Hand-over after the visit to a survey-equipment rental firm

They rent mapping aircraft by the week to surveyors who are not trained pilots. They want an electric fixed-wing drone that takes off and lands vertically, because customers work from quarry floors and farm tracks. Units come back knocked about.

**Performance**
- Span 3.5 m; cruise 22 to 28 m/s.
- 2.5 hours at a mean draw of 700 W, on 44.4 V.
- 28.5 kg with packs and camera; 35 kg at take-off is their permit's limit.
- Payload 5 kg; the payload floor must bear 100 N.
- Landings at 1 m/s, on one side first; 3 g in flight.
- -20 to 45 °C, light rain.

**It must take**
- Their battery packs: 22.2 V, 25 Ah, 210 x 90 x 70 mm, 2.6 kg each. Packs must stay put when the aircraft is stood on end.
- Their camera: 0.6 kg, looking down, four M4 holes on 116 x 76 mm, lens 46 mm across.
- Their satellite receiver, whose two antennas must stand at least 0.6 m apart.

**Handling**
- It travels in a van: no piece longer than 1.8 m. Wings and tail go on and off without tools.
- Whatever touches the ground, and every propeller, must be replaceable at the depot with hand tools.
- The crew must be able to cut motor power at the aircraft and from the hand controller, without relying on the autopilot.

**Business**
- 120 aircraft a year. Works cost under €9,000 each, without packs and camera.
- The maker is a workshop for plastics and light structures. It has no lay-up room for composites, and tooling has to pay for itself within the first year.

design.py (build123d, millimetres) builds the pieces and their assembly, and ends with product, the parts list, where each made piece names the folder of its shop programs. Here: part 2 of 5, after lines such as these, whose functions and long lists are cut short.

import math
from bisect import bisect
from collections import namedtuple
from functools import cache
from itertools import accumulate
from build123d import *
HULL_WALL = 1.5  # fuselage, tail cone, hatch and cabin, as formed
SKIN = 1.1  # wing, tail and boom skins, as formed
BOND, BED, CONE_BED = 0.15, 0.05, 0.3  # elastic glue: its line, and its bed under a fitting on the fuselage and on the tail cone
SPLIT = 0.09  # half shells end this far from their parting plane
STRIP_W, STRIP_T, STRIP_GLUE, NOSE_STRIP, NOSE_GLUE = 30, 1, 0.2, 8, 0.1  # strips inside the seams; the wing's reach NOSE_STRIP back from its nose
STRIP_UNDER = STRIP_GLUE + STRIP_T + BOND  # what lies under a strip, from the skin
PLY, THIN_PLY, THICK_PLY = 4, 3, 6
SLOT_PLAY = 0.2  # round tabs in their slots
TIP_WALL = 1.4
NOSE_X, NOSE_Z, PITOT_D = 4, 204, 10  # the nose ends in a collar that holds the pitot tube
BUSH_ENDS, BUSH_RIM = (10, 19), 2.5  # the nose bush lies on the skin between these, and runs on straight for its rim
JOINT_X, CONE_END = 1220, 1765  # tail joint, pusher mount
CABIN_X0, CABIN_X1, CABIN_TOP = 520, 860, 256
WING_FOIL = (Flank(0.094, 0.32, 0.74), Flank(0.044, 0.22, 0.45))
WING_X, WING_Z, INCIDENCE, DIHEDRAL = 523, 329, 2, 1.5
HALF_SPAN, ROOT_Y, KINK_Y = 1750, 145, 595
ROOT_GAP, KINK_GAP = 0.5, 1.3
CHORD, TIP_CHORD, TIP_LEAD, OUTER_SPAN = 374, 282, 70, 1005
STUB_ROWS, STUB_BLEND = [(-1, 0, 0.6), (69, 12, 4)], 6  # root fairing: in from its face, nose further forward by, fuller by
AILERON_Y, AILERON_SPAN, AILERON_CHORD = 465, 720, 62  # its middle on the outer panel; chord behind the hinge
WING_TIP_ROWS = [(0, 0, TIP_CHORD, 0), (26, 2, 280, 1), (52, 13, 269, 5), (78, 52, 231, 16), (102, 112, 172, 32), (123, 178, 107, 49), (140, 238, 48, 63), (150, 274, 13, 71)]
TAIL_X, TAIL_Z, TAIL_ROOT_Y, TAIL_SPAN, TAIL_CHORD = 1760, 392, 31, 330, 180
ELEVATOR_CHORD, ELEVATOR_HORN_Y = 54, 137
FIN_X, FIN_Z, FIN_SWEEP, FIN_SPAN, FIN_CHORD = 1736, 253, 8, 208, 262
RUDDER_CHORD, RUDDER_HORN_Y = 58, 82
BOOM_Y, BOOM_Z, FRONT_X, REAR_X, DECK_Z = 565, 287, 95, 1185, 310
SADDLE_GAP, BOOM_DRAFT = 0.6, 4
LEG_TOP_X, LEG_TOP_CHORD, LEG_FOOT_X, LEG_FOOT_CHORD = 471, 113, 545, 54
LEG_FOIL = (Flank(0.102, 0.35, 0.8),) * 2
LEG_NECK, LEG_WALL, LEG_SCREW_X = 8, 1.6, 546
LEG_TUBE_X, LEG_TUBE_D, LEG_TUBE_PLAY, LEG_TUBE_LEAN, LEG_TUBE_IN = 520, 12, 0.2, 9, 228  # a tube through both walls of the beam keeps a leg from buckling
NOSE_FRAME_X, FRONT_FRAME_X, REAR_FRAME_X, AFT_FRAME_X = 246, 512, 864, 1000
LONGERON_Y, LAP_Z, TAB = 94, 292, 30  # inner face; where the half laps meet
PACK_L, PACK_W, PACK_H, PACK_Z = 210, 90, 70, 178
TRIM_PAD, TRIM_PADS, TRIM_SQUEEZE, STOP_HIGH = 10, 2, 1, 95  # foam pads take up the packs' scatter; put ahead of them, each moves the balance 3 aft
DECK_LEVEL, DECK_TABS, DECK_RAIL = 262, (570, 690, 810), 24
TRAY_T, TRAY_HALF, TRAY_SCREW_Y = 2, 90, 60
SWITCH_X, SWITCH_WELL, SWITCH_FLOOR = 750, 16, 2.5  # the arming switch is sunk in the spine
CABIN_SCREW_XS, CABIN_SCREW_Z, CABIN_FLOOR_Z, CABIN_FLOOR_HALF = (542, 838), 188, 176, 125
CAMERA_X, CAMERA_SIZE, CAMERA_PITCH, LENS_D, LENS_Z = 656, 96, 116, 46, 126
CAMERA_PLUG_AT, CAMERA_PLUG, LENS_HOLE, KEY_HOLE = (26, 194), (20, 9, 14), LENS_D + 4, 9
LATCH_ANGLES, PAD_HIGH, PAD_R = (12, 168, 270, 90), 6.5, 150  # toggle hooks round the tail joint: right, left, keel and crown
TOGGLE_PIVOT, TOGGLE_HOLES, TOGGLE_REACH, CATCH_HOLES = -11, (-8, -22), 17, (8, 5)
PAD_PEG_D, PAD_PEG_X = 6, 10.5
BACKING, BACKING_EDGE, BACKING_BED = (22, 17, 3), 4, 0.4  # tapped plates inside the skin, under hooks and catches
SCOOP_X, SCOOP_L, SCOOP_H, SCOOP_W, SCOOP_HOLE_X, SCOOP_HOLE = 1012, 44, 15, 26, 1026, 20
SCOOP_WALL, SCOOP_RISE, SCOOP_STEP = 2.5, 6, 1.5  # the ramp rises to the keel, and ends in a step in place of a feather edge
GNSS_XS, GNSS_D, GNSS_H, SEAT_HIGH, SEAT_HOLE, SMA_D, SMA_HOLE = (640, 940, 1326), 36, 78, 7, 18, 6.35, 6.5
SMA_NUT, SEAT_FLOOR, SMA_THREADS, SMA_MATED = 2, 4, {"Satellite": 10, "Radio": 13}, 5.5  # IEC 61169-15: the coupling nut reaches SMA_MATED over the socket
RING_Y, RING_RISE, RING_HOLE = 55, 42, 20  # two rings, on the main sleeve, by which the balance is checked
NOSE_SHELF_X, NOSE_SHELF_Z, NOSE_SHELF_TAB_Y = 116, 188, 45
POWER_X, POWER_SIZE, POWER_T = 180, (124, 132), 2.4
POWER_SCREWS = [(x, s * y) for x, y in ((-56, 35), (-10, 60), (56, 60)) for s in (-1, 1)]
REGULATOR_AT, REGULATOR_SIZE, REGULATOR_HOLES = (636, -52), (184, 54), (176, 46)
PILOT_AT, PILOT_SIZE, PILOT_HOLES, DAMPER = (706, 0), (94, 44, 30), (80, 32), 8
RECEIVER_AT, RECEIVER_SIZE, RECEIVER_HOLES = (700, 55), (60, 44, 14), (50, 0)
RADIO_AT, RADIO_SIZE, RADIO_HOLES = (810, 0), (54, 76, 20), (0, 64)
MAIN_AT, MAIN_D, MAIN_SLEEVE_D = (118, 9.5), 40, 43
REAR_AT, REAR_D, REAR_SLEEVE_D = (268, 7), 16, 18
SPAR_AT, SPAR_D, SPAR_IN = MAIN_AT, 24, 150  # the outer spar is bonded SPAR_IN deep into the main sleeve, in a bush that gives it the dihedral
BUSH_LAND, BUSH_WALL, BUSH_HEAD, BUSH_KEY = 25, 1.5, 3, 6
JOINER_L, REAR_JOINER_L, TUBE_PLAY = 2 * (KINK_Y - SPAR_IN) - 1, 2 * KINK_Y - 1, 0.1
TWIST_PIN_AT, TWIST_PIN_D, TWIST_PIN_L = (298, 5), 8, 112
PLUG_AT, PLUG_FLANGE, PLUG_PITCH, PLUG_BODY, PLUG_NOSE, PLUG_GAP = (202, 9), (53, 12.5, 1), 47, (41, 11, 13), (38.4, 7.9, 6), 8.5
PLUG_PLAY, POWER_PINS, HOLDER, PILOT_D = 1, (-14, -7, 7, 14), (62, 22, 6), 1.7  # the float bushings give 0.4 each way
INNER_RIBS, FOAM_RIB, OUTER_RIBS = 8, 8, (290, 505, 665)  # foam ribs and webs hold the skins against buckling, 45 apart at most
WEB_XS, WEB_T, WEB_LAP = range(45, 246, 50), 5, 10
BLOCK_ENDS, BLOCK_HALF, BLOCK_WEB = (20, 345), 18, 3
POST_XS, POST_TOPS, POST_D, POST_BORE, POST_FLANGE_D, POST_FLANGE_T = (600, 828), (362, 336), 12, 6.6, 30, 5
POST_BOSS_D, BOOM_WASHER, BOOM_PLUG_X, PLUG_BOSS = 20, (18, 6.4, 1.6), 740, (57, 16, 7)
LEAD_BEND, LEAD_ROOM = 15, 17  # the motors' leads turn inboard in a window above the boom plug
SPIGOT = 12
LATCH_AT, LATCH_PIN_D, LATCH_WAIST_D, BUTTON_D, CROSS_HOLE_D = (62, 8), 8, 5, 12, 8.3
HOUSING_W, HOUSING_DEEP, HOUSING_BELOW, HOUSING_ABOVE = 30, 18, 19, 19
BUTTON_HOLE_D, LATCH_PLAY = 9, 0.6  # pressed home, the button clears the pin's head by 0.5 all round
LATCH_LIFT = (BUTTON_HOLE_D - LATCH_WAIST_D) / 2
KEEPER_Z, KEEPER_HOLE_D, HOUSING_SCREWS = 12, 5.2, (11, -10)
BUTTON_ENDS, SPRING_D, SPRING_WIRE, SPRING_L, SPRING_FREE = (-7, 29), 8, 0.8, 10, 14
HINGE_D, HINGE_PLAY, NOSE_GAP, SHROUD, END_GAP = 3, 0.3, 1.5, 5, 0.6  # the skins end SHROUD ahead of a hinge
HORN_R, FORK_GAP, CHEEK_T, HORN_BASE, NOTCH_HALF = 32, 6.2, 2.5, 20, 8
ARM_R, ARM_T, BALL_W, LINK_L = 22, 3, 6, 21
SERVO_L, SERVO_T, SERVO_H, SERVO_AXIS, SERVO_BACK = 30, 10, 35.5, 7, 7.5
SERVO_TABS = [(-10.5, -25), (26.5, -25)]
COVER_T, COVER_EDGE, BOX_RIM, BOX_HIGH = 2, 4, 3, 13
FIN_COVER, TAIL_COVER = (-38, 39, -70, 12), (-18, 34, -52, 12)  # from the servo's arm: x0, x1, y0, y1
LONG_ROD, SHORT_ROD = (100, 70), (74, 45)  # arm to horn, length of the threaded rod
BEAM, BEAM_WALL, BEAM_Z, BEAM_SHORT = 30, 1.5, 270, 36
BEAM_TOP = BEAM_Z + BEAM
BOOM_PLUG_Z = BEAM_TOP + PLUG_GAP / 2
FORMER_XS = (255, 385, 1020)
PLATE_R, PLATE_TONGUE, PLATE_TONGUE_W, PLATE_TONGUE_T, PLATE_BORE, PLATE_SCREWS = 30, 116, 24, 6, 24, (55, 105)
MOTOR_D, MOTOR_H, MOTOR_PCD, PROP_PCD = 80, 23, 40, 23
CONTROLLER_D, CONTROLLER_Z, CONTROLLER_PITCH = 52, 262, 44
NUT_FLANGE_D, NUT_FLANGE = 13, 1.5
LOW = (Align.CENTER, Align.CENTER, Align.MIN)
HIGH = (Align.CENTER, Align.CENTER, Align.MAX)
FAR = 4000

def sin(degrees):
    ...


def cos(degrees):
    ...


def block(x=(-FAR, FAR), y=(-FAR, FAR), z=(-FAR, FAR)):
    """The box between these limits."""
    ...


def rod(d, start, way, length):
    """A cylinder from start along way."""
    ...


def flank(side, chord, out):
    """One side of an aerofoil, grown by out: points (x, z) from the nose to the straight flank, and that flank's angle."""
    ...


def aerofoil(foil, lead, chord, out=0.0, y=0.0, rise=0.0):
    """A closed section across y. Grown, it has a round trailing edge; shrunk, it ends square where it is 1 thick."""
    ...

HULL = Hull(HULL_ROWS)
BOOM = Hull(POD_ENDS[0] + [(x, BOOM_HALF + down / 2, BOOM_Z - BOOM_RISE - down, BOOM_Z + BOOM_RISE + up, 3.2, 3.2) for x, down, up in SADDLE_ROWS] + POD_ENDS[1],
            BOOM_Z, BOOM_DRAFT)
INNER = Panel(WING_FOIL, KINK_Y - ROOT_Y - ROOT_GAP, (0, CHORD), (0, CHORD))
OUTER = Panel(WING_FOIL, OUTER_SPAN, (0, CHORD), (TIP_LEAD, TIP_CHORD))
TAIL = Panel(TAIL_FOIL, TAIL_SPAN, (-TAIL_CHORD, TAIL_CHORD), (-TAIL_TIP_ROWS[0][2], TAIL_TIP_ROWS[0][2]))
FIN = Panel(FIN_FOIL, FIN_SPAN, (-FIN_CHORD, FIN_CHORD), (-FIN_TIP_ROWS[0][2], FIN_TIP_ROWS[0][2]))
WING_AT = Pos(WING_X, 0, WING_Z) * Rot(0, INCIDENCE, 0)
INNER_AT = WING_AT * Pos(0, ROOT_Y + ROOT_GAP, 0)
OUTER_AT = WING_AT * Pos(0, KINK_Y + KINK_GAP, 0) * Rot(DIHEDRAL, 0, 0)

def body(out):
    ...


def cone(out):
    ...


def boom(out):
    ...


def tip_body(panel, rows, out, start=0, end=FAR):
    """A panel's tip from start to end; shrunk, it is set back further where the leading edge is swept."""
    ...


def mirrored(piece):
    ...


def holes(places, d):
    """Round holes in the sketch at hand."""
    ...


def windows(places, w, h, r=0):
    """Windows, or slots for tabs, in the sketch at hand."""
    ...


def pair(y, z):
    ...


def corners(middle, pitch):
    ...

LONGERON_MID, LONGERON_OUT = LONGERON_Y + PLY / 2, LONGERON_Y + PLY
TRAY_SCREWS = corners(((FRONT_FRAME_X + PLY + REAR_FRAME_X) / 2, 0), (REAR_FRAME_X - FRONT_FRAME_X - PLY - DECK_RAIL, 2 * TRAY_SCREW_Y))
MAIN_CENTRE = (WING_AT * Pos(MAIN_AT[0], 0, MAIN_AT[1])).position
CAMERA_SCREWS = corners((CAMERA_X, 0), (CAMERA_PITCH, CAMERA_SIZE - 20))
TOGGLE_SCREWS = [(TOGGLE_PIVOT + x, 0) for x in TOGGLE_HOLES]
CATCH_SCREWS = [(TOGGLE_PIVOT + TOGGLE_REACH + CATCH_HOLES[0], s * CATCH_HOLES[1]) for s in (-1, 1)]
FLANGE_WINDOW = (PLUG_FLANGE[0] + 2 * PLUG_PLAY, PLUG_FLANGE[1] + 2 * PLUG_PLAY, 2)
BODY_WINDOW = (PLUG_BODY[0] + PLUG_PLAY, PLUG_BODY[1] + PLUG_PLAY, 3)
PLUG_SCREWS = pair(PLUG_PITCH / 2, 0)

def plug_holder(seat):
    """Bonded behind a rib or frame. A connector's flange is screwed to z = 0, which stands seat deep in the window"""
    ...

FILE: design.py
def make_trim_pad():
    with BuildPart() as pad:
        with BuildSketch():
            RectangleRounded(2 * PACK_W, STOP_HIGH, 5, align=(Align.CENTER, Align.MIN))
            windows(pair(PACK_W / 2, 45), 60, 56, 14)
        extrude(amount=TRIM_PAD)
    return pad.part


def make_nose_shelf():
    """It carries the power board"""
    xs = [NOSE_SHELF_X + (NOSE_FRAME_X - NOSE_SHELF_X) * k / 6 for k in range(7)]
    edge = [(x, HULL.half_width(x, NOSE_SHELF_Z) - BOND) for x in xs]
    with BuildPart() as shelf:
        with BuildSketch():
            with BuildLine():
                for s in (-1, 1):
                    Spline(*((x, s * y) for x, y in edge))
                for x, y in (edge[0], edge[-1]):
                    Line((x, -y), (x, y))
            make_face()
            with Locations(*[(NOSE_FRAME_X, s * NOSE_SHELF_TAB_Y) for s in (-1, 1)]):
                Rectangle(2 * PLY, TAB)
            windows([(POWER_X + 2, 0)], POWER_SIZE[0] - 28, POWER_SIZE[1] - 32, 16)
            holes([(POWER_X + x, y) for x, y in POWER_SCREWS], 3.4)
        extrude(amount=PLY)
    return shelf.part


def make_deck():
    middle, length = (FRONT_FRAME_X + PLY + REAR_FRAME_X) / 2, REAR_FRAME_X - FRONT_FRAME_X - PLY - SLOT_PLAY
    with BuildPart() as deck:
        with BuildSketch():
            with Locations((middle, 0)):
                Rectangle(length, 2 * LONGERON_Y)
            with Locations(*[(x, 0) for x in DECK_TABS]):
                Rectangle(TAB, 2 * LONGERON_OUT)
            windows([(middle, 0)], length - 2 * DECK_RAIL, 2 * LONGERON_Y - 22, 6)
            holes(TRAY_SCREWS, 5.6)
        extrude(amount=PLY)
    return deck.part


REGULATOR_SCREWS = corners((0, 0), REGULATOR_HOLES) + [(0, REGULATOR_HOLES[1] / 2)]  # the fifth stands between the outlets
TRAY_HOLES = {"board": [(REGULATOR_AT[0] + x, REGULATOR_AT[1] + y) for x, y in REGULATOR_SCREWS], "damper": corners(PILOT_AT, PILOT_HOLES),
              "unit": corners(RECEIVER_AT, RECEIVER_HOLES) + corners(RADIO_AT, RADIO_HOLES)}
CAMERA_LEADS = (765, 48)


def make_avionics_tray():
    with BuildPart() as tray:
        with BuildSketch():
            with Locations(((FRONT_FRAME_X + PLY + REAR_FRAME_X) / 2, 0)):
                RectangleRounded(REAR_FRAME_X - FRONT_FRAME_X - 12, 2 * TRAY_HALF, 6)
            holes(TRAY_SCREWS, 4.5)
            holes(sum(TRAY_HOLES.values(), []), 3.4)
            windows([REGULATOR_AT], REGULATOR_SIZE[0] - 34, 28, 8)  # air for the regulators
            windows([(596, 28)], 84, 76, 12)
            windows([CAMERA_LEADS], 18, CAMERA_PLUG[0] + 6, 6)  # the camera's plug passes here
        extrude(amount=TRAY_T)
    return tray.part


def cabin_body(out, past=0):
    return body(out) & block(x=(CABIN_X0 - past, CABIN_X1 + past), z=(0, CABIN_TOP))


def cabin_holes():
    """Holes in the cabin's sides, through which its screws are reached."""
    return [(Vector(x, s * 130, CABIN_SCREW_Z), Vector(0, -s, 0), KEY_HOLE, 130 - LONGERON_OUT - 1) for x in CABIN_SCREW_XS for s in (-1, 1)]


def make_cabin_shell():
    with BuildPart() as shell:
        add(cabin_body(HULL_WALL))
        add(body(0), mode=Mode.SUBTRACT)
        with Locations((CAMERA_X, 0, LENS_Z)):
            Cylinder(LENS_HOLE / 2, 40, mode=Mode.SUBTRACT)
        add([rod(d, start, way, deep) for start, way, d, deep in cabin_holes()], mode=Mode.SUBTRACT)
    return shell.part


CABIN_WALL_Y = LONGERON_OUT + 0.05
CABIN_ENDS = (CABIN_X0 + 1, CABIN_X1 - 1 - PLY)
CABIN_MID, CABIN_TAB_Z = (CABIN_X0 + CABIN_X1) / 2, 222
CABIN_TABS = (CABIN_MID - 80, CABIN_MID + 80)


def cabin_end(x):
    with BuildPart() as end:
        with BuildSketch():
            add(HULL.frame(x, PLY))
            windows([(0, CABIN_TOP + 100)], 300, 200)
            windows(pair(CABIN_WALL_Y + PLY / 2, CABIN_TAB_Z), PLY, TAB)
            windows([(0, 205)], 140, 64, 24)
        extrude(amount=PLY)
    return end.part


def make_cabin_front_wall():
    return cabin_end(CABIN_ENDS[0])


def make_cabin_rear_wall():
    return cabin_end(CABIN_ENDS[1])


def make_cabin_side():
    x0, x1 = CABIN_ENDS[0] + PLY, CABIN_ENDS[1]
    with BuildPart() as side:
        with BuildSketch():
            with BuildLine():
                foot = [(x, HULL.height(x, CABIN_WALL_Y + PLY, -1) + 2 * BOND) for x in (x0 + (x1 - x0) * k / 8 for k in range(9))]
                Spline(*foot)
                Polyline(foot[-1], (x1, CABIN_TOP), (x0, CABIN_TOP), foot[0])
            make_face()
            with Locations((CABIN_MID, CABIN_TAB_Z)):
                Rectangle(x1 - x0 + 2 * PLY, TAB)
            windows([(x, CABIN_FLOOR_Z + PLY / 2) for x in CABIN_TABS], TAB, PLY)
            windows([(CABIN_MID - 62, 218), (CABIN_MID + 62, 218)], 104, 40, 14)
            holes([(x, CABIN_SCREW_Z) for x in CABIN_SCREW_XS], 4.5)
        extrude(amount=PLY)
    return side.part


def make_cabin_floor():
    with BuildPart() as floor:
        with BuildSketch():
            with Locations((CABIN_MID, 0)):
                Rectangle(2 * CABIN_FLOOR_HALF, 2 * CABIN_WALL_Y)
            with Locations(*[(x, 0) for x in CABIN_TABS]):
                Rectangle(TAB, 2 * (CABIN_WALL_Y + PLY))
            holes([(CAMERA_X, 0)], LENS_D + 8)
            holes(CAMERA_SCREWS, 5.6)
            windows([(770, 0)], 50, 130, 16)
        extrude(amount=PLY)
    return floor.part


def seat_level(x):
    return round(HULL.height(x) + HULL_WALL + SEAT_HIGH)


def seam_bead(x0, x1, way):
    """Room for the bead of glue along the spine (way 1) or the keel (way -1)"""
    xs = [x0, (x0 + x1) / 2, x1]
    with BuildPart() as bead:
        with BuildSketch(Plane.XZ):
            Polygon(*((x, HULL.height(x, 0, way) + way * (HULL_WALL + 0.7)) for x in xs), *((x, HULL.height(x, 0, way)) for x in xs[::-1]), align=None)
        extrude(amount=2, both=True)
    return bead.part


def antenna_seat(x):
    """A saddle on the spine, with a flat top at z = 0 for a satellite antenna's socket."""
    with BuildPart() as seat:
        Cone(GNSS_D / 2 + 7, GNSS_D / 2 + 1, 16, align=HIGH)
        add((cone(HULL_WALL + CONE_BED) if x > JOINT_X else body(HULL_WALL + BED)).moved(Pos(-x, 0, -seat_level(x))), mode=Mode.SUBTRACT)
        add(seam_bead(x - GNSS_D, x + GNSS_D, 1).moved(Pos(-x, 0, -seat_level(x))), mode=Mode.SUBTRACT)
        Cylinder(SEAT_HOLE / 2 - 0.1, SEAT_HIGH + 3.5, align=HIGH)
        with Locations((0, 0, -SEAT_FLOOR)):
            Cylinder(6.5, 20, align=HIGH, mode=Mode.SUBTRACT)
        CounterBoreHole(SMA_HOLE / 2, 6.5, SMA_NUT)
    return seat.part


def make_front_antenna_seat():
    return antenna_seat(GNSS_XS[0])


def make_spare_antenna_seat():
    return antenna_seat(GNSS_XS[1])


def make_rear_antenna_seat():
    return antenna_seat(GNSS_XS[2])


SWITCH_AT = Pos(SWITCH_X, 0, round(HULL.height(SWITCH_X)) - 3)


def make_switch_well():
    with BuildPart() as well:
        with Locations((0, 0, -SWITCH_FLOOR)):
            Cylinder(SWITCH_WELL / 2 + 6, 10, align=LOW)
        add(body(-STRIP_UNDER).moved(SWITCH_AT.inverse()), mode=Mode.INTERSECT)
        Cylinder(SWITCH_WELL / 2, 10, align=LOW, mode=Mode.SUBTRACT)
        Hole(6.1)
    return well.part


def make_nose_bush():
    with BuildPart() as bush:
        add(HULL.solid(-0.1, *BUSH_ENDS))
        extrude(bush.faces().sort_by(Axis.X)[-1], amount=BUSH_RIM, dir=(1, 0, 0))
        add(rod(PITOT_D + 0.1, (0, 0, NOSE_Z), (1, 0, 0), 2 * BUSH_ENDS[1]), mode=Mode.SUBTRACT)
    return bush.part


def make_ring_saddle():
    """Round the main sleeve and against a longeron; it carries a balance ring"""
    with BuildPart() as saddle:
        add(rod(MAIN_SLEEVE_D + 4.5, (0, -9, 0), (0, 1, 0), LONGERON_Y - RING_Y + 9))
        Cone(8.5, 7, RING_RISE, align=LOW)
        with Locations((0, 0, RING_RISE - 2)):  # a cup shuts the ring's hole in the skin
            Cylinder(RING_HOLE / 2 + 2, 20, align=LOW)
        with Locations((0, 0, RING_RISE)):
            Cylinder(RING_HOLE / 2, 20, align=LOW, mode=Mode.SUBTRACT)
        under_skin = Plane.YZ * Pos(-RING_Y, -MAIN_CENTRE.Z) * HULL.frame(MAIN_CENTRE.X - RING_HOLE, 2 * RING_HOLE)
        extrude(under_skin, amount=50, both=True, mode=Mode.INTERSECT)
        add(rod(MAIN_SLEEVE_D + 2 * BOND, (0, -20, 0), (0, 1, 0), 80), mode=Mode.SUBTRACT)
        with Locations((0, 0, RING_RISE)):
            Hole(3, 11)  # for a heat-set insert M5
    return saddle.part


def make_air_scoop():
    """Under the belly, open toward the nose."""
    level = HULL.height(SCOOP_X, 0, -1) - HULL_WALL
    with BuildPart() as scoop:
        for inset, rise, mode in ((0, SCOOP_RISE - SCOOP_STEP, Mode.ADD), (SCOOP_WALL, SCOOP_RISE, Mode.SUBTRACT)):
            x0, tail = SCOOP_X - inset, SCOOP_X + SCOOP_L - 4 * inset
            with BuildSketch(Plane.XZ):
                Polygon((x0, level + 16), (x0, level - SCOOP_H + inset), (SCOOP_X + 8, level - SCOOP_H + inset), (tail, level + rise), (tail, level + 16), align=None)
            extrude(amount=SCOOP_W / 2 - inset, both=True, mode=mode)
        add(body(HULL_WALL + BED), mode=Mode.SUBTRACT)
        add(seam_bead(SCOOP_HOLE_X, SCOOP_X + SCOOP_L, -1), mode=Mode.SUBTRACT)
        with BuildSketch(Plane.XY.offset(level + 7)):  # a half collar turns the air into the belly
            with Locations((SCOOP_HOLE_X, 0)):
                Circle(SCOOP_HOLE / 2 - 0.1)
                Circle(SCOOP_HOLE / 2 - 1.6, mode=Mode.SUBTRACT)
                Rectangle(SCOOP_HOLE, 2 * SCOOP_HOLE, align=(Align.MAX, Align.CENTER), mode=Mode.SUBTRACT)
        extrude(until=Until.PREVIOUS)
    return scoop.part


def hook_pad(x0, x1, wide, screws, peg, bed):
    """A flat seat for a toggle hook on the curved skin."""
    with BuildPart() as pad:
        with BuildSketch():
            with Locations(((x0 + x1) / 2, 0)):
                RectangleRounded(x1 - x0, wide, 4)
            holes(screws, 3.4)
        extrude(amount=-PAD_HIGH - 1)
        add(rod(2 * PAD_R, (-60, 0, bed - PAD_HIGH - PAD_R), (1, 0, 0), 120), mode=Mode.SUBTRACT)
        add(rod(8, (-60, 0, bed - PAD_HIGH - 3.5), (1, 0, 0), 120), mode=Mode.SUBTRACT)  # clears a seam's bead
        with Locations((peg, 0)):
            Cylinder(PAD_PEG_D / 2 - 0.1, PAD_HIGH + HULL_WALL, align=HIGH)
    return pad.part


def make_hook_pad():
    return hook_pad(-41, -3, 16, TOGGLE_SCREWS, -PAD_PEG_X, BED)


def make_catch_pad():
    return hook_pad(3, 36, 20, CATCH_SCREWS, PAD_PEG_X, BOND + BED)


BACKING_HOLES = [(0, 0), (TOGGLE_HOLES[0] - TOGGLE_HOLES[1], 0), (0, -CATCH_HOLES[1]), (0, CATCH_HOLES[1])]


def backing_outline():
    with BuildSketch() as outline:
        with Locations((-BACKING_EDGE, 0)):
            RectangleRounded(*BACKING[:2], 3, align=(Align.MIN, Align.CENTER))
    return outline.sketch


def make_hook_backing():
    """Tapped M3 for a hook or a catch, whose screws pass through pad and skin"""
    with BuildPart() as plate:
        with BuildSketch():
            add(backing_outline())
            holes(BACKING_HOLES, 3)
        extrude(amount=BACKING[2])
    return plate.part


# ---------------------------------------------------------------- wing latch
# The pin's axis is y, the button's is z. The spring lifts the button's cross hole into the pin's waist.

def make_latch_housing():
    with BuildPart() as housing:
        with BuildSketch(Plane.XY.offset(-HOUSING_BELOW)):
            RectangleRounded(HOUSING_W, HOUSING_DEEP, 1.5)
        extrude(amount=HOUSING_BELOW + HOUSING_ABOVE)
        with Locations((0, 0, HOUSING_ABOVE)):
            CounterSinkHole(BUTTON_D / 2, BUTTON_D / 2 + 0.4, HOUSING_ABOVE - BUTTON_ENDS[0] + SPRING_L, 90)
        with Locations(Plane.ZX.offset(HOUSING_DEEP / 2)):
            CounterSinkHole(CROSS_HOLE_D / 2, CROSS_HOLE_D / 2 + 0.4, counter_sink_angle=90)
        add([rod(3, (x, -HOUSING_DEEP, z), (0, 1, 0), 2 * HOUSING_DEEP) for x, z in LATCH_SCREWS], mode=Mode.SUBTRACT)
    return housing.part


LATCH_SCREWS = [(0, KEEPER_Z), *pair(*HOUSING_SCREWS)]
KEEPER_LIFT = LATCH_LIFT - (KEEPER_HOLE_D / 2 - 1.5)
BUTTON_R, SPRING_STUB_R = BUTTON_D / 2 - 0.04, SPRING_D / 2 - SPRING_WIRE - 0.2


def make_latch_button():
    low, top = BUTTON_ENDS
    r, stub_r = BUTTON_R, SPRING_STUB_R
    with BuildPart() as button:
        with BuildSketch(Plane.XZ):
            Polygon((0, low - 2), (stub_r, low - 2), (stub_r, low), (r - 0.5, low), (r, low + 0.5), (r, top - 1), (r - 1, top), (0, top), align=None)
        revolve()
        add(rod(BUTTON_HOLE_D, (0, -10, LATCH_LIFT), (0, 1, 0), 20), mode=Mode.SUBTRACT)
        add(rod(KEEPER_HOLE_D, (0, -10, KEEPER_Z + KEEPER_LIFT), (0, 1, 0), 20), mode=Mode.SUBTRACT)  # a screw through this keeps the button in
    return button.part


PIN_WAIST = ROOT_GAP + PLY + HOUSING_DEEP / 2 - BUTTON_D / 2 - 0.4
PIN_HEAD = PIN_WAIST + 0.4 + BUTTON_D + LATCH_PLAY
PIN_PROFILE = [(1.5, PIN_HEAD + 8), (LATCH_PIN_D / 2, PIN_HEAD + 2), (LATCH_PIN_D / 2, PIN_HEAD), (LATCH_WAIST_D / 2, PIN_HEAD), (LATCH_WAIST_D / 2, PIN_WAIST),
               (LATCH_PIN_D / 2, PIN_WAIST), (LATCH_PIN_D / 2, 0), (2.5, 0), (2.5, -11.5), (2, -12)]  # its stud is M5


def make_latch_pin():
    with BuildPart() as pin:
        with BuildSketch(Plane.XZ):
            Polygon((0, PIN_PROFILE[0][1]), *PIN_PROFILE, (0, PIN_PROFILE[-1][1]), align=None)
        revolve()
    return pin.part


def make_latch_spring():
    with BuildPart() as spring:
        Cylinder(SPRING_D / 2, SPRING_L, align=LOW)
        Cylinder(SPRING_D / 2 - SPRING_WIRE, SPRING_L, align=LOW, mode=Mode.SUBTRACT)
    return spring.part


# ---------------------------------------------------------------- control surfaces and servo bays

class Control:
    """A control surface on its panel, with its servo under a cover in the lower skin. Places are in the panel's frame."""

    def __init__(self, panel, horn_y, chord, rod_size, cover, depth, tilt):
        self.panel, self.horn_y, self.chord, self.cover = panel, horn_y, chord, cover
        self.wedge, self.radius = panel.wedge()[0], panel.nose_radius(chord)
        self.hinge = panel.hinge(horn_y, chord)
        self.bay = self.hinge * Pos(-rod_size[0], 0, -depth) * Rot(0, -tilt, 0)  # the cover's inner face, under the servo's shaft
        self.shaft = self.bay * Pos(0, 0, SERVO_T / 2) * Rot(0, tilt, 0)
        self.arm_pin, self.horn_pin = self.shaft * Pos(0, 0, -ARM_R), self.hinge * Pos(0, 0, -HORN_R)
        run = self.horn_pin.position - self.arm_pin.position
        along = Plane(self.hinge).y_dir
        self.link = Plane(self.arm_pin.position, x_dir=along.cross(-run), z_dir=-run).location
        self.links = [self.link, self.link * Pos(0, 0, -run.length) * Rot(0, 180, 0)]
        self.rod = self.link * Pos(0, 0, (rod_size[1] - run.length) / 2)
        self.spar_aft = -self.radius - NOSE_GAP
        self.spar_front = self.spar_aft - THIN_PLY
        self.spar = self.hinge * Pos(self.spar_front, 0, 0) * Plane.YZ.location
        self.spar_high = 2 * (chord - self.spar_aft) * sin(self.wedge) / cos(self.wedge) - 2 * BOND
        x0, x1, y0, y1 = cover
        self.middle, self.size = ((x0 + x1) / 2, (y0 + y1) / 2), (x1 - x0, y1 - y0)
        self.screws = corners(self.middle, [v - 2 * COVER_EDGE for v in self.size])

    def at(self, x, z, y):
        """Where the line through (x, z) along the hinge crosses the panel's station y."""
        start, way = (self.hinge * Pos(x, 0, z)).position, Plane(self.hinge).y_dir
        return start + way * ((y - start.Y) / way.Y)

    def outline(self, out):
        """The surface's section, grown by out from the inside of its skin."""
        r, n = self.radius - SKIN + out, Vector(sin(self.wedge), 0, cos(self.wedge))
        m, tail = Vector(n.X, 0, -n.Z), Vector(self.chord, 0, 0)
        if out > 0:
            c, d = tail + n * out, tail + m * out
            end = [Edge.make_three_point_arc(c, tail + Vector(out, 0, 0), d)]
        else:
            c = d = tail + Vector(out / n.X, 0, 0)
            end = []
        return Face(Wire([Edge.make_three_point_arc(m * r, (-r, 0, 0), n * r), Edge.make_line(n * r, c), *end, Edge.make_line(d, m * r)]))

    def prism(self, out, y0, y1):
        return Solid.extrude(self.outline(out).moved(Pos(0, y0, 0)), (0, y1 - y0, 0))

    def horn(self):
        """Two cheeks that hold a ball link."""
        with BuildPart() as horn:
            with BuildSketch(Plane.XZ):
                Polygon((1, -2), (-4.9, 1 - HORN_R), (4.5, -2 - HORN_R), (HORN_BASE - 1, -2), align=None)
                with Locations((0, -HORN_R)):
                    Circle(5)
                holes([(0, -HORN_R)], 3.2)
            extrude(amount=FORK_GAP / 2 + CHEEK_T, both=True)
            add(block(y=(-FORK_GAP / 2, FORK_GAP / 2)), mode=Mode.SUBTRACT)
        return horn.part

    def window(self):
        """The opening in the lower skin, seen from above."""
        centre = (self.bay * Pos(self.middle)).position
        with BuildSketch() as window:
            with Locations(Location((centre.X, centre.Y), Plane(self.bay).x_dir.Y * 180 / math.pi)):
                RectangleRounded(self.size[0] + 1, self.size[1] + 1, 4)
        return window.sketch


AILERON_DEPTH = (AILERON_CHORD + LONG_ROD[0]) * sin(OUTER.wedge()[0]) / cos(OUTER.wedge()[0]) - COVER_T + SKIN
AILERON = Control(OUTER, AILERON_Y, AILERON_CHORD, LONG_ROD, TAIL_COVER, AILERON_DEPTH, OUTER.wedge()[0])
ELEVATOR = Control(TAIL, ELEVATOR_HORN_Y, ELEVATOR_CHORD, SHORT_ROD, TAIL_COVER, 9.5, -1.5)
RUDDER = Control(FIN, RUDDER_HORN_Y, RUDDER_CHORD, SHORT_ROD, FIN_COVER, 8.3, 1.5)
AILERON_BAY = (AILERON_Y - AILERON_SPAN / 2 - 2.5, AILERON_Y + AILERON_SPAN / 2 + 1.5)


def servo_box(control):
    """Bonded inside the skin; its rim reaches through the window and seats the cover"""
    w, h = control.size
    with BuildPart() as box:
        with Locations((*control.middle, -2)):
            Box(w + 2 * BOX_RIM, h + 2 * BOX_RIM, BOX_HIGH + 2, align=LOW)
        add(control.panel.solid(-BOND, 0, control.panel.span).moved(control.bay.inverse()), mode=Mode.INTERSECT)
        with Locations((*control.middle, 0)):
            Box(w + 0.6, h + 0.6, 10, align=HIGH, mode=Mode.SUBTRACT)
        with BuildSketch():
            with Locations(control.middle):
                RectangleRounded(w, h, 3.5)
        extrude(amount=5)
        with BuildSketch():
            with Locations(control.middle):
                Rectangle(w - 5, h - 5)
            holes(control.screws, 7)
            with Locations(*control.screws):
                Circle(0.85)  # pilot holes
        extrude(amount=BOX_HIGH + 1, mode=Mode.SUBTRACT)
        add(rod(7, (SERVO_L / 2 - SERVO_AXIS, control.middle[1], SERVO_T / 2 + 1), (0, -1, 0), h), mode=Mode.SUBTRACT)  # the lead passes here
    return box.part


def servo_cover(control):
    with BuildPart() as cover:
        with BuildSketch():
            with Locations(control.middle):
                RectangleRounded(*control.size, 3.5)
            holes(control.screws, 2.4)
            holes(SERVO_TABS, 3.4)
            windows([(0, -(BALL_W + ARM_T) / 2)], 26, ARM_T + 2, 2)
        extrude(amount=COVER_T)
    return cover.part


def make_servo_cover():
    return servo_cover(ELEVATOR)


def make_rudder_servo_cover():
    return servo_cover(RUDDER)


@cache
def make_right_aileron_servo_box():
    return servo_box(AILERON)


def make_left_aileron_servo_box():
    return mirrored(make_right_aileron_servo_box())


@cache
def make_right_elevator_servo_box():
    return servo_box(ELEVATOR)


def make_left_elevator_servo_box():
    return mirrored(make_right_elevator_servo_box())


def make_rudder_servo_box():
    return servo_box(RUDDER)


def aileron_notch():
    with BuildSketch() as notch:
        with Locations((HORN_BASE, 0)):
            RectangleRounded(60, 2 * NOTCH_HALF + 0.6, 2.5, align=(Align.MAX, Align.CENTER))
    return notch.sketch


def make_aileron_skin():
    """Two make an aileron."""
    with BuildPart() as skin:
        add(AILERON.prism(SKIN, -AILERON_SPAN / 2, AILERON_SPAN / 2))
        add([AILERON.prism(0, -AILERON_SPAN, AILERON_SPAN), block(z=(-FAR, SPLIT))], mode=Mode.SUBTRACT)
        extrude(aileron_notch(), amount=20, both=True, mode=Mode.SUBTRACT)
    return skin.part


def make_aileron_rib():
    with BuildPart() as rib:
        add(AILERON.prism(-BOND, -3, 3) & block(x=(-FAR, AILERON_CHORD - 6)))
        add(rod(HINGE_D + HINGE_PLAY, (0, -5, 0), (0, 1, 0), 10), mode=Mode.SUBTRACT)
    return rib.part


def make_aileron_horn():
    with BuildPart() as horn:
        add(AILERON.prism(-BOND, -NOTCH_HALF - 8, NOTCH_HALF + 8) & block(x=(-FAR, HORN_BASE + 12)))
        add(AILERON.prism(SKIN, -NOTCH_HALF, NOTCH_HALF) & block(x=(-FAR, HORN_BASE - 1.5)))
        add(AILERON.horn())
        add([block(x=(-FAR, 6), y=(-FORK_GAP / 2, FORK_GAP / 2)), rod(HINGE_D + HINGE_PLAY, (0, -30, 0), (0, 1, 0), 60)], mode=Mode.SUBTRACT)
    return horn.part


def make_aileron_hinge_lug():
    with BuildPart() as lug:
        with BuildSketch(Plane.XZ):
            Circle(4.5)
            Rectangle(-AILERON.spar_front, 7, align=(Align.MAX, Align.CENTER))
            with Locations((AILERON.spar_aft, 0)):
                Rectangle(1, 13, align=(Align.MIN, Align.CENTER))
            holes([(0, 0)], HINGE_D + 0.1)
        extrude(amount=FORK_GAP / 2 - 0.3, both=True)
    return lug.part


def rear_spar(control, y0, y1, lug=False):
    """The web that closes a panel ahead of its control surface"""
    ends = [(control.hinge.inverse() * Pos(control.at(control.spar_aft, 0, y))).position.Y for y in (y0 + BOND, y1 - BOND)]
    with BuildPart() as spar:
        with BuildSketch():
            with Locations((sum(ends) / 2, 0)):
                Rectangle(ends[1] - ends[0], control.spar_high)
            if lug:
                windows([(0, 0)], FORK_GAP - 0.6, 7)
        extrude(amount=THIN_PLY)
    return spar.part


def make_wing_rear_spar():
    return rear_spar(AILERON, *AILERON_BAY, lug=True)


def make_tailplane_rear_spar():
    return rear_spar(ELEVATOR, 0, TAIL_SPAN)


def make_fin_rear_spar():
    return rear_spar(RUDDER, 0, FIN_SPAN)


def printed_surface(control):
    """A hollow control surface with its horn; its three walls run on the hinge rod."""
    y0, y1 = END_GAP - control.horn_y, control.panel.span - END_GAP - control.horn_y
    with BuildPart() as surface:
        add(control.prism(SKIN, y0, y1))
        add([control.prism(0, a, b) for a, b in ((y0 + 5, -7), (7, y1 - 5))], mode=Mode.SUBTRACT)
        add(control.horn())
        add([rod(d, (x, y0, 0), (0, 1, 0), y1 - y0) for x, d in ((0, HINGE_D + HINGE_PLAY), (8, 5))], mode=Mode.SUBTRACT)  # the larger lets the powder out
    return surface.part


@cache
def make_right_elevator():
    return printed_surface(ELEVATOR)


def make_left_elevator():
    return mirrored(make_right_elevator())


def make_rudder():
    return printed_surface(RUDDER)


HINGE_RODS = {"aileron": AILERON_SPAN + 14, "elevator": TAIL_SPAN + 12, "rudder": FIN_SPAN + 12}


def hinge_rod(length):
    with BuildPart() as wire:
        Cylinder(HINGE_D / 2, length)
    return wire.part


def make_aileron_hinge_rod():
    return hinge_rod(HINGE_RODS["aileron"])


def make_elevator_hinge_rod():
    return hinge_rod(HINGE_RODS["elevator"])


def make_rudder_hinge_rod():
    return hinge_rod(HINGE_RODS["rudder"])


# ---------------------------------------------------------------- wing

def skin_openings(panel, way):
    """What is cut from a right-hand skin, seen from above."""
    with BuildSketch() as openings:
        if panel is INNER:
            on_skin = lambda x, z: (INNER_AT.inverse() * Pos(x, BOOM_Y, z)).position
            for x, top in zip(POST_XS, POST_TOPS):
                with Locations(tuple(on_skin(x, top - 2 if way > 0 else DECK_Z))[:2]):
                    Circle(POST_BOSS_D / 2 + 0.5)
            if way < 0:
                with Locations(tuple(on_skin(BOOM_PLUG_X, DECK_Z))[:2]):
                    RectangleRounded(PLUG_BOSS[0] + 1.5, PLUG_BOSS[1] + 1.5, 3)
        if panel is OUTER:
            edge = [tuple(AILERON.at(-SHROUD, way * AILERON.radius, y))[:2] for y in AILERON_BAY]
            Polygon(edge[0], (CHORD + 30, edge[0][1]), (CHORD + 30, edge[1][1]), edge[1], align=None)
            fillet(openings.vertices(), 2.5)
        if panel is not INNER and way < 0:
            add({OUTER: AILERON, TAIL: ELEVATOR, FIN: RUDDER}[panel].window())
    return openings.sketch_local if panel in (INNER, OUTER) or way < 0 else None


@cache
def skin(panel, way):
    with BuildPart() as sheet:
        add(panel.skin(way))
        add(block(z=(-SPLIT, SPLIT)), mode=Mode.SUBTRACT)
        if panel in (TAIL, FIN):
            add(block(x=(-SHROUD - (ELEVATOR if panel is TAIL else RUDDER).chord, FAR)), mode=Mode.SUBTRACT)
        if openings := skin_openings(panel, way):
            extrude(openings, amount=60, both=True, mode=Mode.SUBTRACT)
    return sheet.part


def make_right_upper_inner_wing_skin():
    return skin(INNER, 1)


def make_left_upper_inner_wing_skin():
    return mirrored(skin(INNER, 1))


def make_right_lower_inner_wing_skin():
    return skin(INNER, -1)


def make_left_lower_inner_wing_skin():
    return mirrored(skin(INNER, -1))


def make_right_upper_outer_wing_skin():
    return skin(OUTER, 1)


def make_left_upper_outer_wing_skin():
    return mirrored(skin(OUTER, 1))


def make_right_lower_outer_wing_skin():
    return skin(OUTER, -1)


def make_left_lower_outer_wing_skin():
    return mirrored(skin(OUTER, -1))


def make_right_upper_tailplane_skin():
    return skin(TAIL, 1)


def make_left_upper_tailplane_skin():
    return mirrored(skin(TAIL, 1))


def make_right_lower_tailplane_skin():
    return skin(TAIL, -1)


def make_left_lower_tailplane_skin():
    return mirrored(skin(TAIL, -1))


def make_right_fin_skin():
    return skin(FIN, 1)


def make_left_fin_skin():
    return skin(FIN, -1)


NOSE_STRIP_ENDS = {INNER: (PLY + 1, INNER.span - THICK_PLY - 1), OUTER: (THICK_PLY + 1, OUTER_SPAN - SPIGOT + 1)}


def nose_strip(panel):
    """Bonded inside the leading edge, so that the two skins lap on it"""
    inside = lambda glue: panel.solid(-glue, 0, panel.span).moved(panel.nose().inverse())
    with BuildPart() as strip:
        add(inside(NOSE_GLUE) & block(x=NOSE_STRIP_ENDS[panel], z=(-NOSE_STRIP, FAR)))
        add(inside(NOSE_GLUE + STRIP_T), mode=Mode.SUBTRACT)
    return strip.part


def make_inner_nose_strip():
    return nose_strip(INNER)


@cache
def make_right_nose_strip():
    return nose_strip(OUTER)


def make_left_nose_strip():
    return mirrored(make_right_nose_strip())


def notched_rib(panel, y):
    """A rib's outline, set back at its nose for the strip."""
    with BuildSketch() as outline:
        add(panel.rib(y))
        windows([(panel.at(y)[0], 0)], 2 * NOSE_STRIP + 1, FAR)
        add(panel.rib(y, NOSE_GLUE + STRIP_T + BOND))
    return outline.sketch


CABLE_WAY = ([(PLUG_AT[0] + 3, 8)], 64, 22, 9)


def inner_rib(thick, outline, ways, *cuts):
    """A rib of the inner panel, with its sleeves' holes, its windows, and further holes (places, diameter)"""
    with BuildPart() as rib:
        with BuildSketch():
            add(outline)
            holes([MAIN_AT], MAIN_SLEEVE_D + 2 * BOND)
            holes([REAR_AT], REAR_SLEEVE_D + 2 * BOND)
            for way in ways:
                windows(*way)
            for places, d in cuts:
                holes(places, d)
        extrude(amount=thick)
    return rib.part


RIB_SCREWS = [(LATCH_AT[0] + x, LATCH_AT[1] + z) for x, z in LATCH_SCREWS]
NOSE_WINDOW = ([(58, 7)], 50, 24, 11)
INNER_STATIONS = [PLY + (BOOM_Y - BLOCK_HALF - ROOT_Y - ROOT_GAP - PLY + FOAM_RIB) * (k + 1) / (INNER_RIBS + 1) for k in range(INNER_RIBS)]


def make_stub_rib():
    return inner_rib(PLY, INNER.rib(0, BOND / 3 - STUB_ROWS[0][2]), [([PLUG_AT], *FLANGE_WINDOW)], ([LATCH_AT], LATCH_PIN_D + 0.4), (RIB_SCREWS, 3.4))


def make_root_rib():
    return inner_rib(PLY, INNER.rib(0), [([PLUG_AT], *FLANGE_WINDOW)], ([LATCH_AT], 5.2), (RIB_SCREWS, 6.5))


def make_inner_rib():
    return inner_rib(FOAM_RIB, notched_rib(INNER, 0), [CABLE_WAY, NOSE_WINDOW])

def make_kink_rib():
    key = ([(MAIN_AT[0] + MAIN_SLEEVE_D / 2, MAIN_AT[1])], 2 * BUSH_KEY, BUSH_KEY + SLOT_PLAY)
    return inner_rib(THICK_PLY, INNER.rib(0), [CABLE_WAY, NOSE_WINDOW, key], ([(TWIST_PIN_AT[0], TWIST_PIN_AT[1] - THICK_PLY / 2 * sin(DIHEDRAL))], TWIST_PIN_D + 2 * BOND))


def make_wing_plug_holder():
    return plug_holder(0)


KINK_AT = WING_AT * Pos(MAIN_AT[0], KINK_Y, MAIN_AT[1])


@cache
def make_right_spar_bush():
    """In the main sleeve's outer end, keyed in the kink rib; its bore leans by the dihedral"""
    spar = KINK_AT.inverse() * OUTER_AT * Pos(SPAR_AT[0], 0, SPAR_AT[1])
    along_spar = lambda d: along_span((0, 0), d, -SPAR_IN - 10, 10).moved(spar)
    with BuildPart() as bush:
        for y in (-SPAR_IN, -BUSH_LAND):
            add(along_span((0, 0), MAIN_D + TUBE_PLAY - 2 * BOND, y, y + BUSH_LAND))
        chamfer(bush.edges().group_by(Axis.Y)[0], 1)
        add(along_spar(SPAR_D + 2 * (BOND + BUSH_WALL)) & block(y=(1 - SPAR_IN, -1)))
        add([along_span((0, 0), MAIN_SLEEVE_D, -BUSH_HEAD, 0), block((0, MAIN_SLEEVE_D / 2 + BUSH_KEY - 1), (-BUSH_HEAD, 0), (-BUSH_KEY / 2, BUSH_KEY / 2))])
        add(along_spar(SPAR_D + 2 * BOND), mode=Mode.SUBTRACT)
    return bush.part


def make_left_spar_bush():
    return mirrored(make_right_spar_bush())


OUTER_STATIONS = [THICK_PLY, AILERON_BAY[0], *OUTER_RIBS, AILERON_BAY[1] + THIN_PLY]
WEB_ENDS = [OUTER_RIBS[0] + 15] + [OUTER_SPAN - SPIGOT - 1] * (len(WEB_XS) - 1)  # the foremost runs out into the swept nose


def outer_rib(k):
    """Ribs of the outer panel from its root. The first is bonded flat on the kink rib; the two beside the aileron bear its hinge rod"""
    y, thick = OUTER_STATIONS[k], THIN_PLY if k else THICK_PLY
    with BuildPart() as rib:
        with BuildSketch():
            add(notched_rib(OUTER, y) if k else OUTER.rib(y))
            holes([SPAR_AT], SPAR_D + 2 * BOND)
            for x in (x + WEB_XS.step / 2 for x in WEB_XS[:-1]):  # between the webs; the servo's lead runs through the last
                above, below = (OUTER.depth(max(x, OUTER.at(y)[0]), y, way) for way in (1, -1))
                if abs(x - SPAR_AT[0]) > SPAR_D and above + below > 24 and x > OUTER.at(y)[0] + 40:
                    windows([(x, (above - below) / 2)], 28, above + below - 18, 3)
            for x, end in zip(WEB_XS, WEB_ENDS):
                if k and y < end:
                    windows([(x, OUTER.depth(x, y, 1))], WEB_T, 2 * WEB_LAP)
            if k < 2:
                holes([TWIST_PIN_AT], TWIST_PIN_D + 2 * BOND)
            if k in (1, 5):
                hinge = AILERON.at(0, 0, y - THIN_PLY / 2)
                holes([(hinge.X, hinge.Z)], HINGE_D + 0.2)
            if 1 < k < 5:
                low, high = (AILERON.at(AILERON.spar_front - BOND, z, y) for z in (-40, 40))
                Polygon((low.X, low.Z), (CHORD + 9, low.Z), (CHORD + 9, high.Z), (high.X, high.Z), align=None, mode=Mode.SUBTRACT)
        extrude(amount=thick)
    return rib.part


def wing_web(k):
    """A foam web along the outer panel, bonded to both skins; its laps space the ribs"""
    x, y0, y1 = WEB_XS[k], THICK_PLY, WEB_ENDS[k]
    edge = lambda way: [(y, way * min(OUTER.depth(x + s * WEB_T / 2, y, way) for s in (-1, 1))) for y in (y0 + (y1 - y0) * i / 8 for i in range(9))]
    box = (AILERON.bay * Pos(*AILERON.middle, BOX_HIGH)).position
    with BuildPart() as web:
        with BuildSketch():
            with BuildLine():
                for way in (1, -1):
                    Spline(*edge(way))
                for i in (0, -1):
                    Line(edge(1)[i], edge(-1)[i])
            make_face()
            windows([(y - THIN_PLY / 2, OUTER.depth(x, y, 1) - WEB_LAP - 50) for y in OUTER_STATIONS[1:] if y < y1], THIN_PLY, 100)
            if abs(x - box.X) < AILERON.size[0] / 2 + BOX_RIM + WEB_T / 2:
                windows([(box.Y, box.Z + BOND - 50)], AILERON.size[1] + 2 * BOX_RIM + 2, 100, 3)
        extrude(amount=WEB_T)
    return web.part


def make_wing_web_a():
    return wing_web(0)


def make_wing_web_b():
    return wing_web(1)


def make_wing_web_c():
    return wing_web(2)


def make_wing_web_d():
    return wing_web(3)


def make_wing_web_e():
    return wing_web(4)


def make_outer_rib_a():
    return outer_rib(0)


def make_outer_rib_b():
    return outer_rib(1)


def make_outer_rib_c():
    return outer_rib(2)


def make_outer_rib_d():
    return outer_rib(3)


def make_outer_rib_e():
    return outer_rib(4)


def make_outer_rib_f():
    return outer_rib(5)


POST_Z = BEAM_TOP + NUT_FLANGE


def make_boom_block():
    """A wide rib that leads the boom's load into the sleeves. Its two bosses reach through the skins, and are clamped between a post's flange and a washer"""
    upright = WING_AT.inverse()
    across = lambda at, d: rod(d, (at[0], -BLOCK_HALF, at[1]), (0, 1, 0), 2 * BLOCK_HALF)
    posts = lambda d, z: [rod(d, (x, 0, z), (0, 0, 1), top - z).moved(upright) for x, top in zip(POST_XS, POST_TOPS)]
    seat = upright * Pos(BOOM_PLUG_X, 0, BOOM_PLUG_Z + PLUG_GAP / 2)
    with BuildPart() as rib:
        add(INNER.solid(-BOND, -BLOCK_HALF, BLOCK_HALF) & block(x=BLOCK_ENDS))
        add([INNER.solid(-BOND - 1.6, s * BLOCK_WEB / 2, s * (BLOCK_HALF + 1)) for s in (-1, 1)], mode=Mode.SUBTRACT)
        add([across(MAIN_AT, MAIN_SLEEVE_D + 4), across(REAR_AT, REAR_SLEEVE_D + 4), *posts(POST_BOSS_D, POST_Z + POST_FLANGE_T)])
        with BuildSketch(Plane(seat)) as boss:
            RectangleRounded(*PLUG_BOSS[:2], 3)
        extrude(amount=PLUG_BOSS[2])
        add(extrude(boss.sketch, amount=FAR, mode=Mode.PRIVATE) & INNER.solid(-BOND - 1, -BLOCK_HALF, BLOCK_HALF))  # it runs up into the top flange, and frames the window
        with BuildSketch(Plane(seat)):
            RectangleRounded(*BODY_WINDOW)
        extrude(amount=PLUG_BODY[2] + LEAD_ROOM / 2, mode=Mode.SUBTRACT)
        with BuildSketch(Plane(seat * Pos(0, 0, PLUG_BODY[2] + LEAD_ROOM / 2) * Rot(90, 0, 0))):  # the plug's leads turn here, and the servo's lead passes
            RectangleRounded(BODY_WINDOW[0], LEAD_ROOM, 3)
        extrude(amount=BLOCK_HALF, both=True, mode=Mode.SUBTRACT)
        add([across(MAIN_AT, MAIN_SLEEVE_D + 2 * BOND), across(REAR_AT, REAR_SLEEVE_D + 2 * BOND), *posts(POST_D + 2 * BOND, BEAM_Z),
             *(rod(PILOT_D, (x, y, 0), (0, 0, 1), PLUG_BOSS[2]).moved(seat) for x, y in PLUG_SCREWS)], mode=Mode.SUBTRACT)
    return rib.part


def boom_post(top):
    """Upright in the wing: a boom screw passes through it, and it keeps the screw from crushing the nylon."""
    with BuildPart() as post:
        Cylinder(POST_D / 2, top - POST_Z, align=LOW)
        chamfer(post.edges().sort_by(Axis.Z)[-1], 0.5)
        Cylinder(POST_FLANGE_D / 2, POST_FLANGE_T, align=LOW)
        Hole(POST_BORE / 2)
    return post.part


def make_front_boom_post():
    return boom_post(POST_TOPS[0])


def make_rear_boom_post():
    return boom_post(POST_TOPS[1])


def along_span(at, d, y0, y1):
    return rod(d, (at[0], y0, at[1]), (0, 1, 0), y1 - y0)


def spigot(panel, y0, y1, aft):
    return panel.solid(-BOND, y0, y1) & block(x=(-FAR, aft))


def tip_spigot(panel, deep, out=-BOND, past=2, aft=FAR):
    """Parallel, so that it slides into the panel's narrow end."""
    return Solid.extrude(Face(panel.section(panel.span, out)).moved(Pos(0, past, 0)), (0, -deep - past, 0)) & block(x=(-FAR, aft))


@cache
def make_right_wing_tip():
    end = OUTER_SPAN
    with BuildPart() as tip:
        add(tip_body(OUTER, WING_TIP_ROWS, SKIN))
        add(tip_spigot(OUTER, SPIGOT))
        add(tip_body(OUTER, WING_TIP_ROWS, SKIN - TIP_WALL, 3, WING_TIP_ROWS[-3][0]), mode=Mode.SUBTRACT)
        add(tip_spigot(OUTER, SPIGOT + 1, -2, 6).cut(along_span(SPAR_AT, SPAR_D + 6, end - 30, end + 30), block(x=(SPAR_AT[0] - 1, SPAR_AT[0] + 1))), mode=Mode.SUBTRACT)
        add(along_span(SPAR_AT, SPAR_D + 2 * BOND, end - SPIGOT - 1, end + 6), mode=Mode.SUBTRACT)
    return tip.part


def make_left_wing_tip():
    return mirrored(make_right_wing_tip())


# ---------------------------------------------------------------- booms and legs

def boom_opening(way):
    """What is cut from the upper (way 1) or the lower (way -1) shell, seen from above."""
    with BuildSketch() as openings:
        with Locations((FRONT_X, 0), (REAR_X, 0)):
            Circle(1 + (PLATE_R if way > 0 else CONTROLLER_D / 2))
        if way < 0:
            add(Face(aerofoil(LEG_FOIL, LEG_TOP_X, LEG_TOP_CHORD, 2.6)).rotate(Axis.X, -90))
    return openings.sketch


def saddle():
    """Seen from the side: the room for the wing in the upper shell."""
    points = [(WING_AT * Pos(x, 0, -z)).position for x, z in flank(WING_FOIL[1], CHORD, SKIN + SADDLE_GAP)[0]]
    tail = (WING_AT * Pos(CHORD + 20, 0, 20 * sin(flank(WING_FOIL[1], 1, 0)[1]) - SKIN - SADDLE_GAP)).position
    points = [(p.X, p.Z) for p in points[3:]]
    with BuildSketch() as room:
        with BuildLine():
            Spline(*points)
            Polyline(points[-1], (tail.X, tail.Z), (tail.X, WING_Z + 40), (points[0][0] - 40, WING_Z + 40), points[0])
        make_face()
    return room.sketch


def boom_shell(way):
    with BuildPart() as shell:
        add(boom(SKIN) & block(z=(BOOM_Z + SPLIT, FAR) if way > 0 else (0, BOOM_Z - SPLIT)))
        add(boom(0), mode=Mode.SUBTRACT)
        extrude(boom_opening(way), amount=2 * BOOM_Z, dir=(0, 0, 1), mode=Mode.SUBTRACT)
        if way > 0:
            extrude(Plane.XZ * saddle(), amount=50, both=True, mode=Mode.SUBTRACT)
    return shell.part


def make_upper_boom_shell():
    return boom_shell(1)


def make_lower_boom_shell():
    return boom_shell(-1)


BEAM_ENDS = (FRONT_X + BEAM_SHORT, REAR_X - BEAM_SHORT)
BEAM_SCREWS = [*(FRONT_X + x for x in PLATE_SCREWS), *(REAR_X - x for x in PLATE_SCREWS)]
BEAM_TOP_HOLES = [*((x, 5.5) for x in BEAM_SCREWS), *((x, 9.1) for x in POST_XS), *((BOOM_PLUG_X + x, 1.8) for x, _ in PLUG_SCREWS), (LEG_SCREW_X, 10)]
BEAM_FLOOR_HOLES = [*((x, 10) for x in BEAM_SCREWS), (LEG_SCREW_X, 5.5)]
LEG_TUBE_AT = Pos(LEG_TUBE_X, 0, BEAM_Z) * Rot(0, -LEG_TUBE_LEAN, 0)
LEG_TUBE_HOLE = ((Pos(0, 0, -BEAM_Z - BEAM / 2) * LEG_TUBE_AT * Pos(0, 0, -2)).position, Plane(LEG_TUBE_AT).z_dir, LEG_TUBE_D + LEG_TUBE_PLAY, BEAM + 8)  # in the beam


def beam_window():
    with BuildSketch() as window:
        RectangleRounded(*BODY_WINDOW)
    return window.sketch


def make_boom_beam():
    with BuildPart() as beam:
        with BuildSketch(Plane.YZ.offset(BEAM_ENDS[0])):
            Rectangle(BEAM, BEAM)
            Rectangle(BEAM - 2 * BEAM_WALL, BEAM - 2 * BEAM_WALL, mode=Mode.SUBTRACT)
        extrude(amount=BEAM_ENDS[1] - BEAM_ENDS[0])
        for way, drilled in ((1, BEAM_TOP_HOLES), (-1, BEAM_FLOOR_HOLES)):
            add([rod(d, (x, 0, 0), (0, 0, way), BEAM) for x, d in drilled], mode=Mode.SUBTRACT)
        start, way, d, deep = LEG_TUBE_HOLE
        add(rod(d, start, way, deep), mode=Mode.SUBTRACT)
        extrude(Pos(BOOM_PLUG_X, 0) * beam_window(), amount=BEAM, mode=Mode.SUBTRACT)
    return beam.part


def make_boom_seat():
    """Round a rivet nut's flange and as thick, so that the post bears on the beam's side walls"""
    with BuildPart() as seat:
        with BuildSketch():
            RectangleRounded(POST_FLANGE_D + 4, BEAM, 3)
            holes([(0, 0)], NUT_FLANGE_D + 0.5)
        extrude(amount=NUT_FLANGE)
    return seat.part


def make_boom_former():
    with BuildPart() as former:
        with BuildSketch():
            add(BOOM.frame(FORMER_XS[0], PLY))
            windows([(0, BEAM_Z + BEAM / 2)], BEAM + BOND, BEAM + BOND)
        extrude(amount=PLY)
    return former.part


def on_circle(d, count, start=0):
    return [(d / 2 * cos(start + 360 * k / count), d / 2 * sin(start + 360 * k / count)) for k in range(count)]


MOTOR_SCREWS, PROP_SCREWS, CONTROLLER_SCREWS = on_circle(MOTOR_PCD, 4, 45), on_circle(PROP_PCD, 4, 45), on_circle(CONTROLLER_PITCH, 2)
PLATE_T = DECK_Z - BEAM_TOP


def motor_plate_outline():
    with BuildSketch() as outline:
        Circle(PLATE_R)
        RectangleRounded(PLATE_TONGUE, PLATE_TONGUE_W, 5, align=(Align.MIN, Align.CENTER))
        fillet(outline.vertices().filter_by(lambda v: abs(math.hypot(v.X, v.Y) - PLATE_R) < 0.01 and abs(v.Y) > 1), 8)
    return outline.sketch


def make_motor_plate():
    with BuildPart() as plate:
        extrude(motor_plate_outline(), amount=PLATE_TONGUE_T)
        Cylinder(PLATE_R, PLATE_T, align=LOW)
        Hole(PLATE_BORE / 2)  # the phase leads pass here
        for places, d in ((MOTOR_SCREWS, 4.5), (CONTROLLER_SCREWS, 3), ([(x, 0) for x in PLATE_SCREWS], 5)):
            with Locations(*places):
                Hole(d / 2)
    return plate.part


FOOT_X = LEG_FOOT_X + LEG_FOOT_CHORD / 2
